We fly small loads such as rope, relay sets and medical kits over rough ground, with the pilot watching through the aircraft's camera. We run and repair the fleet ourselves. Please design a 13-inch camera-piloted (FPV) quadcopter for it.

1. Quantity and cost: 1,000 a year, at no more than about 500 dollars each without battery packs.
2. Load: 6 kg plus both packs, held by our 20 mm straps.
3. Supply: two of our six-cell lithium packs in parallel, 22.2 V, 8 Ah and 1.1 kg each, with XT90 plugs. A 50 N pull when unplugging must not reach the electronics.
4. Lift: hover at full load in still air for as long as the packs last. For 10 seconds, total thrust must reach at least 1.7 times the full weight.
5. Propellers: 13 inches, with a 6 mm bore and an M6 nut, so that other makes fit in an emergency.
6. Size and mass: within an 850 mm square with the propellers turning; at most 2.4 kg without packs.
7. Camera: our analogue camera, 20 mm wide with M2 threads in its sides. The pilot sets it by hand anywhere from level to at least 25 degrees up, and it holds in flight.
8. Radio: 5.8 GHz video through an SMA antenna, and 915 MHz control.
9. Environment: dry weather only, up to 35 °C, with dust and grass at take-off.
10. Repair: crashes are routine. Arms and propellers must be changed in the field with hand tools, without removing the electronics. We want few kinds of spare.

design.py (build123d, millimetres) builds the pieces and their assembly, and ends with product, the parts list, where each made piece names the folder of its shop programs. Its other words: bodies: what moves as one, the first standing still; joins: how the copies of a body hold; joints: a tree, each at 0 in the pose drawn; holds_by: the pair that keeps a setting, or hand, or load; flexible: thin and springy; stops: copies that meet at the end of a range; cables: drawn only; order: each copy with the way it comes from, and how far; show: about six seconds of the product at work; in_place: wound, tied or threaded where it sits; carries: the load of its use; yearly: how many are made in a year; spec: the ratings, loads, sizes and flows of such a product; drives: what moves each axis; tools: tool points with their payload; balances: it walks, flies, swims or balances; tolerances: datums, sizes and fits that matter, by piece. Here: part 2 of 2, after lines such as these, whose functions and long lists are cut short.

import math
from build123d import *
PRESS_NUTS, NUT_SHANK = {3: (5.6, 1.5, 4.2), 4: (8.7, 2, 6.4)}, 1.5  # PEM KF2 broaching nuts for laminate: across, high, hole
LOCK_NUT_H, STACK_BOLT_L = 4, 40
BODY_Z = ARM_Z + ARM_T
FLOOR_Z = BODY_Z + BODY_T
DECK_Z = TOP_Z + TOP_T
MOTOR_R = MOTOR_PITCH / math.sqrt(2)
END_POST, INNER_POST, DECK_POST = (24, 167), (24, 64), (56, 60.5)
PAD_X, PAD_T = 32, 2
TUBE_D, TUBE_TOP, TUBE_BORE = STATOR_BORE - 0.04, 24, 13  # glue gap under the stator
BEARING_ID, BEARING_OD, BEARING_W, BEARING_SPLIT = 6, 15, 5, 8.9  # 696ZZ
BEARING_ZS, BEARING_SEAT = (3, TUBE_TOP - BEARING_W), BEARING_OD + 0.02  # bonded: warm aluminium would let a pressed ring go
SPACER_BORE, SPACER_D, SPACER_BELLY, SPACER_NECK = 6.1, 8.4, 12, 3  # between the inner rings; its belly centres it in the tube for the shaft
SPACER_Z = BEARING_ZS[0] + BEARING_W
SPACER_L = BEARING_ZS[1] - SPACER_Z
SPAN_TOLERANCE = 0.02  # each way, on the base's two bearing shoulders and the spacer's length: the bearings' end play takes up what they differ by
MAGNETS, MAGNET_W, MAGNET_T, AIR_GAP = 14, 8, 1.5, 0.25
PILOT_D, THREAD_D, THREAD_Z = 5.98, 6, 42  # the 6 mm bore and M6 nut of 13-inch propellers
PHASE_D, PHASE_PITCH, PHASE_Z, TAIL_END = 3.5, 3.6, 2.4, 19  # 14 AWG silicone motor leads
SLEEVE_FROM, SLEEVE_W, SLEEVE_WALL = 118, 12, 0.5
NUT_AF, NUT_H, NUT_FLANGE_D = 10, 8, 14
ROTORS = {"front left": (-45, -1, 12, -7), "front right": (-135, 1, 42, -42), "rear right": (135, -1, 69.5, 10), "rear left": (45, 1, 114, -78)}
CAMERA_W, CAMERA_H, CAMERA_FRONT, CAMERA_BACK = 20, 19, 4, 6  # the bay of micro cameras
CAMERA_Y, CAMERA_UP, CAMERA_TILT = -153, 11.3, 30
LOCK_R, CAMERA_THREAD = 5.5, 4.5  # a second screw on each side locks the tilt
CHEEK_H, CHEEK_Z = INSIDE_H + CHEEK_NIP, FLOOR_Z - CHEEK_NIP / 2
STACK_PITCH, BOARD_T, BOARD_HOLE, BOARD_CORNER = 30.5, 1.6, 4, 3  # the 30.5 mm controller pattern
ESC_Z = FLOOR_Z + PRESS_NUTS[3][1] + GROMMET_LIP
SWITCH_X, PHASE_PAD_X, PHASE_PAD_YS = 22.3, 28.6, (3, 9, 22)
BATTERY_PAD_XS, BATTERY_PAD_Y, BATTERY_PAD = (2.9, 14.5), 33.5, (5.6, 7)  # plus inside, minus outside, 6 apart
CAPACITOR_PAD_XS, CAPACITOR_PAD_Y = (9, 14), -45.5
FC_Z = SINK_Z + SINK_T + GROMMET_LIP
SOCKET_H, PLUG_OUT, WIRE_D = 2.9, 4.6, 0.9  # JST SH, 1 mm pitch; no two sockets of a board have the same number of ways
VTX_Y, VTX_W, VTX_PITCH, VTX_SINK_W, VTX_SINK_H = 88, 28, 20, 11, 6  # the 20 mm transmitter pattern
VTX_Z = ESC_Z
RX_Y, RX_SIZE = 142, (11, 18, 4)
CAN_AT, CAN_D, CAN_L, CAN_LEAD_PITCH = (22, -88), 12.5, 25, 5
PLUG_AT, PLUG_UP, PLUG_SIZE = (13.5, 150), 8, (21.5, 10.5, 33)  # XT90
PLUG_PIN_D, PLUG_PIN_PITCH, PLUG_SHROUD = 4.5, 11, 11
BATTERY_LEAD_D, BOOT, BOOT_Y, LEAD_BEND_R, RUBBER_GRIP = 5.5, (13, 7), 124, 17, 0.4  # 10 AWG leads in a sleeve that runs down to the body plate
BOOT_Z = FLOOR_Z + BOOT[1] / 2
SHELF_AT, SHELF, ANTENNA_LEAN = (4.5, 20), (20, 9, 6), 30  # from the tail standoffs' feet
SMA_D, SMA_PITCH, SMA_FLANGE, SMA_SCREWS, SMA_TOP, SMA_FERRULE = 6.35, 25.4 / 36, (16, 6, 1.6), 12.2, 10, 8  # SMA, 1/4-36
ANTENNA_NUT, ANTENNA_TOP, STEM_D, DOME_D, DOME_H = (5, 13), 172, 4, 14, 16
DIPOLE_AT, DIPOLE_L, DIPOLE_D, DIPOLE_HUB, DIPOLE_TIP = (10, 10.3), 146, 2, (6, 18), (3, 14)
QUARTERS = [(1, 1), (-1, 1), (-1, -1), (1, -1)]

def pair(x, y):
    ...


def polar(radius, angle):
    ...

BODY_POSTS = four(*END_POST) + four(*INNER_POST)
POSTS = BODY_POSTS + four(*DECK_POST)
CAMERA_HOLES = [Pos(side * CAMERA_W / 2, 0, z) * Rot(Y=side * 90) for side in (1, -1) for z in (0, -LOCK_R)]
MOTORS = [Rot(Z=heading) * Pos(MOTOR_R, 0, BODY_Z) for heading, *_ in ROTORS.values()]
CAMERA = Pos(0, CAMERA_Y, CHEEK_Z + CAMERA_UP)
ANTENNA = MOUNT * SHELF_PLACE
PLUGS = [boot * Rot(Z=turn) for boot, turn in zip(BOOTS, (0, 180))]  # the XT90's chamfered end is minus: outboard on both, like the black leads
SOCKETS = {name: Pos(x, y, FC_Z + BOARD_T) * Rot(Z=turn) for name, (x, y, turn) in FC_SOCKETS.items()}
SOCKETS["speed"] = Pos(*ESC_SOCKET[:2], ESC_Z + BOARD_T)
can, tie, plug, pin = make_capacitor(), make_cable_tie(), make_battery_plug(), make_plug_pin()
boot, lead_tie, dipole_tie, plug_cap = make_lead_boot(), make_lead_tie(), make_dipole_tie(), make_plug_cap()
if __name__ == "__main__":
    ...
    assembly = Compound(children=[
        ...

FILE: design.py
        *[place * Pos(x, y, PLUG_SIZE[2] - PLUG_SHROUD) * pin for place in PLUGS for x, y in pair(PLUG_PIN_PITCH / 2, 0)],  # Plug pin
        *[place * plug_cap for place in PLUGS],  # Plug cap
    ])


# ---- Product
def copies(piece, count, group=0):
    """The names of count copies; group picks the next so many."""
    return [f"{piece}-{group * count + k + 1}" for k in range(count)]


def put(names, way=(0, 0, 1), travel=40):
    return {"put": [names] if isinstance(names, str) else names, "from": list(way), "travel": travel}


def xyz(v):
    return [round(c, 3) for c in v]


def cable(d, colour, points, place=Location(), last="frame"):
    """points: (place, direction) along its way."""
    spots = [(place * Pos(at)).position for at, _ in points]
    ways = [((place * Pos(way)).position - place.position).normalized() for _, way in points]
    bodies = ["frame"] * (len(points) - 1) + [last]
    return {"d": d, "finish": f"{colour} rubber", "through": [[body, xyz(at), xyz(way)] for body, at, way in zip(bodies, spots, ways)]}


def mirrored(points, sx, sy=1):
    return [[(sx * x, sy * y, z) for x, y, z in point] for point in points]


def phase_lead(k):
    """From a pad of the speed controller, round the deck's standoff and through the sleeve to the rear left winding."""
    off, pad_z = (k - 1) * PHASE_PITCH, ESC_Z + BOARD_T + PHASE_D / 2
    beside = lambda x, y, z, angle: ((x + polar(off, angle + 90)[0], y + polar(off, angle + 90)[1], z), (*polar(1, angle), 0))
    return [((PHASE_PAD_X, PHASE_PAD_YS[k], pad_z), (1, 0, 0)), beside(50, 27, pad_z - 1.5, 48), beside(68, 56, FLOOR_Z + 2.2, 62),
            beside(*polar(SLEEVE_FROM - 2, 45), BODY_Z + PHASE_Z, 45), beside(*polar(MOTOR_R - TAIL_END, 45), BODY_Z + PHASE_Z, 45)]


def battery_lead(k):
    """From a pad of the speed controller, over the transmitter and down into the left plug's boot."""
    x, high = PLUG_AT[0] + (k - 0.5) * (BATTERY_LEAD_D + 0.2), VTX_Z + BOARD_T + VTX_SINK_H + 1 + BATTERY_LEAD_D / 2
    return [((BATTERY_PAD_XS[k], BATTERY_PAD_Y, ESC_Z + BOARD_T + BATTERY_LEAD_D / 2), AFT), ((x, VTX_Y - VTX_W / 2, high), AFT), ((x, VTX_Y + 2, high), AFT),
            ((x, BOOT_Y, BOOT_Z), AFT)]


def capacitor_lead(k):
    x = CAN_AT[0] + (k - 0.5) * CAN_LEAD_PITCH
    return [((CAPACITOR_PAD_XS[k], CAPACITOR_PAD_Y, ESC_Z + BOARD_T + 0.9), FORE), ((CAPACITOR_PAD_XS[k] + 5, -INNER_POST[1], FLOOR_Z + CAN_D / 2), (0.6, -1, 0)),
            ((x, CAN_AT[1] + CAN_L / 2 + 1, FLOOR_Z + CAN_D / 2), FORE)]


def loom(colours, socket, points, last="frame"):
    """Wires side by side at 1 mm pitch, from one of the flight controller's plugs."""
    mouth = (SOCKETS[socket] * Pos(0, -PLUG_OUT, SOCKET_H / 2)).position
    points = [(tuple(mouth), AFT if mouth.Y > 0 else FORE), *points]
    return [cable(WIRE_D, colour, points, Pos(X=k - (len(colours) - 1) / 2), last) for k, colour in enumerate(colours)]


UP, DOWN, FORE, AFT = (0, 0, 1), (0, 0, -1), (0, -1, 0), (0, 1, 0)
ANTENNA_WAY = (0, *polar(1, 90 - ANTENNA_LEAN))
SPEED_MOUTH = (SOCKETS["speed"] * Pos(0, -PLUG_OUT, SOCKET_H / 2)).position
VTX_PLUG_Z, RX_PLUG_Z = VTX_Z + BOARD_T + SOCKET_H / 2, FLOOR_Z + RX_SIZE[2] / 2
PROPELLERS = ["Propeller CW-1", "Propeller CCW-1", "Propeller CW-2", "Propeller CCW-2"]
CARBON = {"material": "carbon fibre laminate", "finish": "#2b2b2d plastic"}
PHENOLIC = {"material": "phenolic laminate", "finish": "#2b2b2d plastic"}
BLACK_ANODISED = "black anodised"
STATOR = "frameless wound motor stator 41 x 15, 12 slots, 600 KV, 25 V 83 A"
CAMERA_UNIT = "micro FPV camera 20 mm, 1200 lines, 5 V 0.6 W"
PIGTAIL = "XT90 male plug with sheath and sleeved 10 AWG silicone leads, 90 A lasting"
VIDEO_ANTENNA = "5.8 GHz circular antenna, SMA plug, 167 mm"


def magnets(n):
    return copies("Magnet", MAGNETS // 2, n) + copies("Reverse magnet", MAGNETS // 2, n)


def motor_steps(n):
    """The magnets go into the cap's comb, poles by turns. The cured bell is balanced in two planes to G2.5,
    with epoxy putty inside the ring's skirt and inside the spigot, before it goes into its bearings."""
    one = lambda piece: f"{piece}-{n + 1}"
    lower, upper = zip(copies("Bearing outer ring", 2, n), copies("Bearing inner ring", 2, n))
    bell = [{"put": [one("Shaft")]}, put(one("Bell cap")), put(one("Flux ring"), DOWN), put(magnets(n), DOWN)]
    motor = [{"put": [one("Motor base")]}, put(list(lower), DOWN), put(one("Bearing spacer")), put(list(upper)), put([one("Stator"), one("Winding")]),
             {"group": f"bell {n + 1}", "steps": bell}, put(f"@bell {n + 1}"), put(one("Shaft washer"), DOWN), put(one("Shaft screw"), DOWN)]
    return [{"group": f"motor {n + 1}", "steps": motor}, put(f"@motor {n + 1}"), put(copies("Motor screw", 4, n), DOWN)]


def motor_joins(n):
    one = lambda piece: f"{piece}-{n + 1}"
    return [[one("Stator"), one("Motor base"), "glue"], [one("Bell cap"), one("Shaft"), "press"], [one("Flux ring"), one("Bell cap"), "glue"], [one("Lead sleeve"), one("Arm"), "glue"],
            [one("Shaft screw"), one("Shaft"), "glue"],  # medium thread lock, which a key undoes
            *([ring, one("Motor base"), "glue"] for ring in copies("Bearing outer ring", 2, n)),
            *([ring, one("Shaft"), "press"] for ring in copies("Bearing inner ring", 2, n)),  # a push fit by hand, clamped by the shaft's screw: the bell pulls out
            *([magnet, one("Flux ring"), "glue"] for magnet in magnets(n))]


def rotor_body(n):
    single = ("Shaft", "Bell cap", "Flux ring", "Bearing spacer", "Shaft washer", "Shaft screw", "Propeller nut")
    return [f"{piece}-{n + 1}" for piece in single] + [PROPELLERS[n]] + copies("Bearing inner ring", 2, n) + magnets(n)


def spin(turns, seconds, yaw=0):
    """Each rotor its own way round; yaw speeds one diagonal up and slows the other."""
    return {"move": {f"{name} rotor": 360 * (hand * turns + yaw) for name, (_, hand, *_) in ROTORS.items()}, "seconds": seconds, "steady": True}


product = {
    "name": "13-inch FPV quadcopter",
    "yearly": 1000,
    "balances": True,
    "pieces": {
        "Clamp plate": {"folder": "clamp_plate", **PHENOLIC},
        "Arm": {"folder": "arm", **CARBON},
        "Body plate": {"folder": "body_plate", **PHENOLIC},
        "Top plate": {"folder": "top_plate", **PHENOLIC},
        "Camera plate": {"folder": "camera_plate", **PHENOLIC},
        "Standoff": {"folder": "standoff", "material": "aluminium 6061-T6", "finish": BLACK_ANODISED},
        "Battery pad": {"folder": "battery_pad", "material": "rubber EPDM", "finish": "black rubber"},
        "Motor base": {"folder": "motor_base", "material": "aluminium 7075-T6", "finish": BLACK_ANODISED},
        "Bell cap": {"folder": "bell_cap", "material": "aluminium 7075-T6", "finish": BLACK_ANODISED},
        "Flux ring": {"folder": "flux_ring", "material": "mild steel S235", "finish": "black paint"},
        "Shaft": {"folder": "shaft", "material": "stainless steel 420", "finish": "stainless steel"},
        "Bearing spacer": {"folder": "bearing_spacer", "material": "aluminium 7075-T6", "finish": "aluminium"},
        "Heat sink": {"folder": "heat_sink", "material": "aluminium 6063-T6", "finish": BLACK_ANODISED},
        "Propeller CW": {"folder": "propeller_cw", "material": "PA6-GF30", "finish": "#343436 plastic"},
        "Propeller CCW": {"folder": "propeller_ccw", "material": "PA6-GF30", "finish": "#343436 plastic"},
        "Antenna mount": {"folder": "antenna_mount", "material": "PA12", "finish": "black plastic"},
        "Speed controller board": {"folder": "speed_controller", "material": "FR4", "finish": "black plastic"},
        "Flight controller board": {"folder": "flight_controller", "material": "FR4", "finish": "black plastic"},
        "Stator": {"bought": STATOR, "material": "electrical steel M270-35A", "finish": "dark grey paint", "grams": 70},
        "Winding": {"bought": STATOR, "material": "copper", "finish": "copper", "grams": 45},
        **{name: {"bought": f"NdFeB arc magnet N52H 15 x 8 x 1.5, {pole} on the hollow face", "finish": "nickel", "grams": 1.4} for name, pole in (("Magnet", "north"), ("Reverse magnet", "south"))},
        "Bearing outer ring": {"bought": "BEARING 696"},
        "Bearing inner ring": {"bought": "BEARING 696"},
        "Shaft washer": {"bought": "DIN 9021 M3 washer", "material": "stainless steel 304", "grams": 0.35},
        "Shaft screw": {"bought": "ISO7380 M3x6"},
        "Propeller nut": {"bought": "DIN 6926 M6 flanged nylon-insert lock nut", "material": "cold-heading steel C10C", "finish": "blackened steel", "grams": 3.6,
                          "threads": [{"male": False, "d": THREAD_D, "pitch": 1, "from": [0, 0, 0], "to": [0, 0, NUT_H]}]},
        "Motor screw": {"bought": "ISO7380 M3x16", "finish": "blackened steel"},
        "Lead sleeve": {"bought": "adhesive-backed EPDM heat-shrink sleeve 10 x 160, 150 C", "material": "rubber EPDM", "finish": "black plastic", "grams": 2.5},
        **{f"Press nut M{d}": {"bought": f"knurled broaching nut PEM KF2-M{d}", "material": "free-cutting steel 11SMnPb30", "finish": "zinc steel", "grams": grams,
                               "threads": [{"male": False, "d": d, "pitch": pitch, "from": [0, 0, -NUT_SHANK], "to": [0, 0, PRESS_NUTS[d][1]]}]} for d, pitch, grams in ((3, 0.5, 0.3), (4, 0.7, 1))},
        "Arm bolt": {"bought": "ISO7380 M4x20", "finish": "blackened steel"},
        "Stack bolt": {"bought": "fully threaded M3 x 40 socket cap screw, 12.9", "material": "alloy steel 42CrMo4", "finish": "blackened steel", "grams": 2.3,
                       "threads": [{"male": True, "d": 3, "pitch": 0.5, "from": [0, 0, 0], "to": [0, 0, -STACK_BOLT_L]}]},
        "Deck bolt": {"bought": "ISO4762 M3x25", "finish": "blackened steel"},
        "Body screw": {"bought": "ISO7380 M3x10", "finish": "blackened steel"},
        "Top screw": {"bought": "ISO7380 M3x10", "finish": "blackened steel"},
        "Transmitter screw": {"bought": "ISO7380 M3x12", "finish": "blackened steel"},
        "Lock nut": {"bought": "ISO10511 M3"},
        "Grommet": {"bought": "M3 damping grommet 6.5 x 7", "material": "silicone", "finish": "black rubber", "grams": 0.2},
        "Thermal pad": {"bought": "self-adhesive soft thermal gap pad 7 x 50 x 3, 6 W/m K, insulating", "material": "silicone", "finish": "grey rubber", "grams": 3},
        "Harness socket": {"bought": "JST SH 8-way socket with plug", "material": "PA6", "finish": "white plastic", "grams": 0.3},
        "Camera socket": {"bought": "JST SH 3-way socket with plug", "material": "PA6", "finish": "white plastic", "grams": 0.15},
        "Radio socket": {"bought": "JST SH 4-way socket with plug", "material": "PA6", "finish": "white plastic", "grams": 0.2},
        "Video socket": {"bought": "JST SH 5-way socket with plug", "material": "PA6", "finish": "white plastic", "grams": 0.2},
        "Video transmitter": {"bought": "5.8 GHz 1.6 W video transmitter module with heat sink, 9 V 0.8 A", "material": "aluminium 6061-T6", "finish": BLACK_ANODISED, "grams": 12},
        "Receiver": {"bought": "915 MHz control receiver module, sleeved, on foam tape, 5 V 0.1 A", "material": "PVC", "finish": "black plastic", "grams": 1.5},
        "Capacitor": {"bought": "low-ESR electrolytic capacitor 1000 uF 35 V, 12.5 x 25", "finish": "#4a2a1c plastic", "grams": 4.5},
        "Cable tie": {"bought": "cable tie 2.5 x 100", "material": "PA6", "finish": "black plastic", "grams": 0.3, "flexible": True},
        "Camera": {"bought": CAMERA_UNIT, "material": "ABS", "finish": "black plastic", "grams": 7,
                   "threads": [{"male": False, "d": 2, "pitch": 0.4, "from": xyz(hole.position), "to": xyz((hole * Pos(Z=-CAMERA_THREAD)).position)} for hole in CAMERA_HOLES]},
        "Lens": {"bought": CAMERA_UNIT, "material": "glass", "finish": "clear", "grams": 0.1},
        "Camera screw": {"bought": "ISO4762 M2x6", "finish": "blackened steel"},
        "Camera washer": {"bought": "ISO7089 M2", "finish": "blackened steel"},
        "Antenna socket": {"bought": "SMA flange socket on a coaxial lead to MMCX", "material": "brass C360", "finish": "brass", "grams": 4,
                           "threads": [{"male": True, "d": SMA_D, "pitch": SMA_PITCH, "from": [0, 0, SMA_FLANGE[2] + 1], "to": [0, 0, SMA_TOP]}]},
        "Socket screw": {"bought": "TAPPING 2.2x6.5"},
        "Antenna nut": {"bought": VIDEO_ANTENNA, "material": "brass C360", "finish": "brass", "grams": 2.5,
                        "threads": [{"male": False, "d": SMA_D, "pitch": SMA_PITCH, "from": [0, 0, ANTENNA_NUT[0]], "to": [0, 0, SMA_TOP]}]},
        "Video antenna": {"bought": VIDEO_ANTENNA, "material": "PC", "finish": "black plastic", "grams": 11},
        "Control antenna": {"bought": "915 MHz T dipole antenna with U.FL lead", "material": "TPE", "finish": "black plastic", "grams": 3.5},
        "Dipole tie": {"bought": "cable tie 2.5 x 100", "material": "PA6", "finish": "black plastic", "grams": 0.2, "flexible": True},
        "Lead boot": {"bought": PIGTAIL, "material": "silicone", "finish": "black rubber", "grams": 8},
        "Lead tie": {"bought": "cable tie 3.6 x 140, 180 N", "material": "PA6", "finish": "black plastic", "grams": 0.4, "flexible": True},
        "Battery plug": {"bought": PIGTAIL, "material": "PA6", "finish": "#f5b51e plastic", "grams": 4.5},
        "Plug pin": {"bought": PIGTAIL, "material": "brass C360", "finish": "brass", "grams": 1.2},
        "Plug cap": {"bought": "silicone cap for XT90 male plug", "material": "silicone", "finish": "red rubber", "grams": 1.3},
    },
    "bodies": {"frame": ["Clamp plate-1"], **{f"{name} bell": rotor_body(n) for n, name in enumerate(ROTORS)}, "camera": ["Camera-1", "Lens-1", *copies("Camera screw", 4), *copies("Camera washer", 4)]},
    "joins": [
        *(join for n in range(4) for join in motor_joins(n)),
        *([nut, "Body plate-1", "press"] for nut in copies("Press nut M3", 8) + copies("Press nut M4", 4)),
        *([screw, "Camera-1", "glue"] for screw in copies("Camera screw", 4)),  # a dry, pre-applied locking resin, safe on the case, that grips again after each setting
        *([pad, "Top plate-1", "glue"] for pad in copies("Battery pad", 2)),
        ["Harness socket-1", "Speed controller board-1", "solder"],
        *([socket, "Flight controller board-1", "solder"] for socket in ("Harness socket-2", "Camera socket-1", "Radio socket-1", "Video socket-1")),
        *([pad, "Heat sink-1", "glue"] for pad in copies("Thermal pad", 2)),
        ["Receiver-1", "Body plate-1", "glue"],  # foam tape
        *([f"Cable tie-{n}", held, "tie"] for n in (1, 2) for held in (f"Capacitor-{n}", "Body plate-1")),
        ["Control antenna-1", "Antenna mount-1", "snap"],
        *([tie, held, "tie"] for tie in copies("Dipole tie", 2) for held in ("Control antenna-1", "Antenna mount-1")),
        *([f"Lead tie-{n}", held, "tie"] for n in (1, 2) for held in (f"Lead boot-{n}", "Body plate-1")),
        *([f"Plug cap-{n}", f"Battery plug-{n}", "press"] for n in (1, 2)),  # pulled off by hand, each for its own pack only
    ],
    "joints": [
        *({"name": f"{name} rotor", "type": "hinge", "on": "frame", "moves": f"{name} bell", "at": xyz(motor.position), "axis": list(UP)} for name, motor in zip(ROTORS, MOTORS)),
        {"name": "camera tilt", "type": "hinge", "on": "frame", "moves": "camera", "at": xyz(CAMERA.position), "axis": [-1, 0, 0], "range": [0, CAMERA_TILT],
         "holds_by": ["Camera-1", "Camera plate-1"]},
    ],
    "stops": [{"joint": "camera tilt", "at": at, "between": ["Camera screw-2", "Camera plate-1"]} for at in (0, CAMERA_TILT)],
    # 600 KV gives 0.016 N m an ampere: 45 A for long, which lifts 27 N a rotor, and 83 A at the peak, 50 N; 10,000 rpm under load
    "drives": [{"joint": f"{name} rotor", "by": [f"Stator-{n + 1}", f"Flux ring-{n + 1}"], "rated": 0.7, "peak": 1.3, "speed": 60000, "brake": False} for n, name in enumerate(ROTORS)],
    "tools": [{"on": "Top plate-1", "at": [0, 0, DECK_Z + PAD_T], "payload_kg": 6}],
    # Pack rail, 22.2 V (25.2 V full): two 6S packs in parallel, by two XT90 plugs and four 10 AWG leads to the speed controller. It flies on both packs only,
    #   charged alike; as on all such machines the second plug is live from the first pack until its own goes in, and keeps its cap till then.
    #   100 A in a hover at full load and 105 A at the motors' rated torque: 53 A a plug. At their peak 330 A for 10 s, 165 A a plug, which warms
    #   a contact (0.3 milliohm, 82 J) by under 50 K and a lead (200 C silicone) by 55 K.
    #   The bridges' ripple stays on the speed controller, in eight polymer and 48 ceramic capacitors; two 1000 uF cans on short 20 AWG leads damp the packs' leads.
    # Motors, 45 A rated and 83 A peak each: one three-phase bridge of the speed controller, under its heat sink, and three 14 AWG silicone leads,
    #   which warm by 60 K in 10 s at the peak (33 A/mm2). They are sensorless and have no brake.
    # Each of the speed controller's four controllers makes its own logic and gate supplies from the pack rail.
    # Eight-way harness to the flight controller: pack rail (0.5 A, behind a 1.5 A fuse), ground, four throttle signals, current and telemetry.
    # 5 V from the flight controller: camera (three wires), receiver (four wires), and 3.3 V for processor, gyro, barometer and text overlay; 0.4 A in all.
    # 9 V from the flight controller: video transmitter (five wires), 0.8 A. Both converters are 2.5 A parts; their tracks and sockets bear 1 A.
    # A coaxial lead runs from each radio to its antenna.
    # There is no main fuse or stop button: the shunts read the packs' current, and radio disarm, loss of signal or pulling both plugs stops the motors.
    "cables": [
        *(cable(PHASE_D, "black", mirrored(phase_lead(k), sx, sy)) for sx, sy in QUARTERS for k in range(3)),
        *(cable(BATTERY_LEAD_D, colour, mirrored(battery_lead(k), sx)) for sx in (1, -1) for k, colour in enumerate(("red", "black"))),
        *(cable(1.8, colour, mirrored(capacitor_lead(k), sx)) for sx in (1, -1) for k, colour in enumerate(("red", "black"))),
        *loom(("red", "black", *["white"] * 4, "yellow", "blue"), "harness",
              [((-2, SPEED_MOUTH.Y - 1, SPEED_MOUTH.Z + FC_Z - ESC_Z), FORE), ((-1, SPEED_MOUTH.Y - 5, SPEED_MOUTH.Z + (FC_Z - ESC_Z) / 2), DOWN), (tuple(SPEED_MOUTH), AFT)]),
        *loom(("red", "black", "yellow"), "camera", [((6, -50, FC_Z + 3), FORE), ((0, -110, FLOOR_Z + 5), FORE), ((0, CAMERA_Y + CAMERA_BACK + 2.5, CHEEK_Z + CAMERA_UP), FORE)], "camera"),
        *loom(("green", "black", "yellow", "black", "red"), "video", [((-2, 45, FC_Z + 3), AFT), ((0, VTX_Y - VTX_W / 2, VTX_PLUG_Z), AFT)]),
        *loom(("blue", "white", "black", "red"), "radio", [((3, 50, FC_Z + 6), AFT), ((3, VTX_Y, FC_Z + 4), AFT), ((3, RX_Y - RX_SIZE[1] / 2, RX_PLUG_Z), AFT)]),
        cable(1.8, "black", [((-1.5, VTX_Y + VTX_W / 2, VTX_PLUG_Z), AFT), ((-2, RX_Y, FLOOR_Z + 7), AFT), ((0, END_POST[1] - 9, FLOOR_Z + 8), AFT),
                             (tuple((ANTENNA * Pos(Z=-SMA_FERRULE)).position), ANTENNA_WAY)]),
        cable(1.1, "black", [((0, RX_Y + RX_SIZE[1] / 2, RX_PLUG_Z), AFT), ((0, END_POST[1], FLOOR_Z + 7), (0, 1, 0.4)),
                             ((0, END_POST[1] + DIPOLE_AT[0] - DIPOLE_HUB[0] / 2, FLOOR_Z + DIPOLE_AT[1]), (0, 1, 0.3))]),
    ],
    "order": [
        {"put": ["Clamp plate-1"]},  # in a nest that holds the deck bolts' heads and the arms' tips; arms and body plate drop over these bolts
        put(copies("Deck bolt", 4), DOWN),
        *(put(name) for name in copies("Arm", 4)),
        {"group": "body", "steps": [{"put": ["Body plate-1"]}, put(copies("Press nut M3", 8) + copies("Press nut M4", 4))]},
        put("@body"),
        put(copies("Standoff", 4, 2)),  # spun onto the deck bolts, they hold the frame together, and it is turned over
        put(copies("Arm bolt", 4) + copies("Stack bolt", 4), DOWN, 50),
        put(copies("Body screw", len(BODY_POSTS)), DOWN),
        put(copies("Standoff", len(BODY_POSTS))),  # each spun onto its screw
        put(copies("Lead sleeve", 4)),
        *(step for n in range(4) for step in motor_steps(n)),
        {"group": "transmitter", "steps": [{"put": ["Video transmitter-1"]}, put(copies("Grommet", 4, 2))]},
        put("@transmitter"),
        put(copies("Transmitter screw", 4)),
        put("Receiver-1"),
        # The plugs' and the cans' leads are soldered to the speed controller on the bench, over a preheater; the joints are trimmed, seen from both sides and varnished
        {"group": "speed controller", "steps": [{"put": ["Speed controller board-1"]}, put("Harness socket-1"), put(copies("Grommet", 4))]},
        put("@speed controller"),  # the motors' leads are soldered now, from above
        *(put([f"Lead boot-{n + 1}", f"Battery plug-{n + 1}", *copies("Plug pin", 2, n)]) for n in range(2)),
        {"put": copies("Lead tie", 2), "in_place": "tied"},
        {"group": "heat sink", "steps": [{"put": ["Heat sink-1"]}, put(copies("Thermal pad", 2), DOWN)]},
        put("@heat sink"),
        {"group": "flight controller", "steps": [{"put": ["Flight controller board-1"]}, put(["Harness socket-2", "Camera socket-1", "Radio socket-1", "Video socket-1"]), put(copies("Grommet", 4, 1))]},
        put("@flight controller"),
        put(copies("Lock nut", 4)),
        put(copies("Capacitor", 2)),
        {"put": copies("Cable tie", 2), "in_place": "tied"},
        {"group": "camera", "steps": [{"put": ["Camera-1", "Lens-1"]},
                                      *(put(copies(piece, count, n), (side, 0, 0)) for n, side in enumerate((1, -1)) for piece, count in (("Camera plate", 1), ("Camera washer", 2), ("Camera screw", 2)))]},
        put("@camera"),
        {"group": "tail", "steps": [{"put": ["Antenna mount-1"]}, put("Antenna socket-1", ANTENNA_WAY), put(copies("Socket screw", 2), ANTENNA_WAY), put("Control antenna-1", AFT),
                                    {"put": copies("Dipole tie", 2), "in_place": "tied"}]},
        put("@tail"),
        {"group": "deck", "steps": [{"put": ["Top plate-1"]}, put(copies("Battery pad", 2))]},
        put("@deck", travel=50),  # over the plugs; nothing else is fast to it
        put(copies("Top screw", len(POSTS))),
        put(copies("Plug cap", 2)),
        put(["Antenna nut-1", "Video antenna-1"], ANTENNA_WAY),
        put(PROPELLERS),  # each first balanced on its reamed bore to 1 g mm, by scraping the heavy blade's underside
        put(copies("Propeller nut", 4)),
    ],
    "show": [{"move": {"camera tilt": 25}, "seconds": 1}, spin(1, 1), spin(5, 1.5), spin(10, 1.5, yaw=1), spin(12, 1, yaw=1)],
    "tolerances": {"Motor base": {"features": [{"at": [(TUBE_BORE + BEARING_OD) / 4, 0, z], "place": SPAN_TOLERANCE} for z in (SPACER_Z, BEARING_ZS[1])]},
                   "Bearing spacer": {"datums": [[(SPACER_BORE + SPACER_D) / 4, 0, 0], [SPACER_BORE / 2, 0, SPACER_L / 2]],
                                      "features": [{"at": [(SPACER_BORE + SPACER_D) / 4, 0, SPACER_L], "place": SPAN_TOLERANCE}]}},
    "carries": [{"on": copies("Battery pad", 2), "newtons": 80}],  # two packs and the rated load
    "spec": {"grams": 2350, "volts": 22.2,
             "loads": [{"on": "Bell cap-1", "newtons": 50, "way": list(UP)}, {"joint": "front left rotor", "newton_metres": 1.3},  # peak thrust and torque
                       {"on": "Battery plug-1", "newtons": 50, "way": list(UP)}]},  # unplugging a pack
}
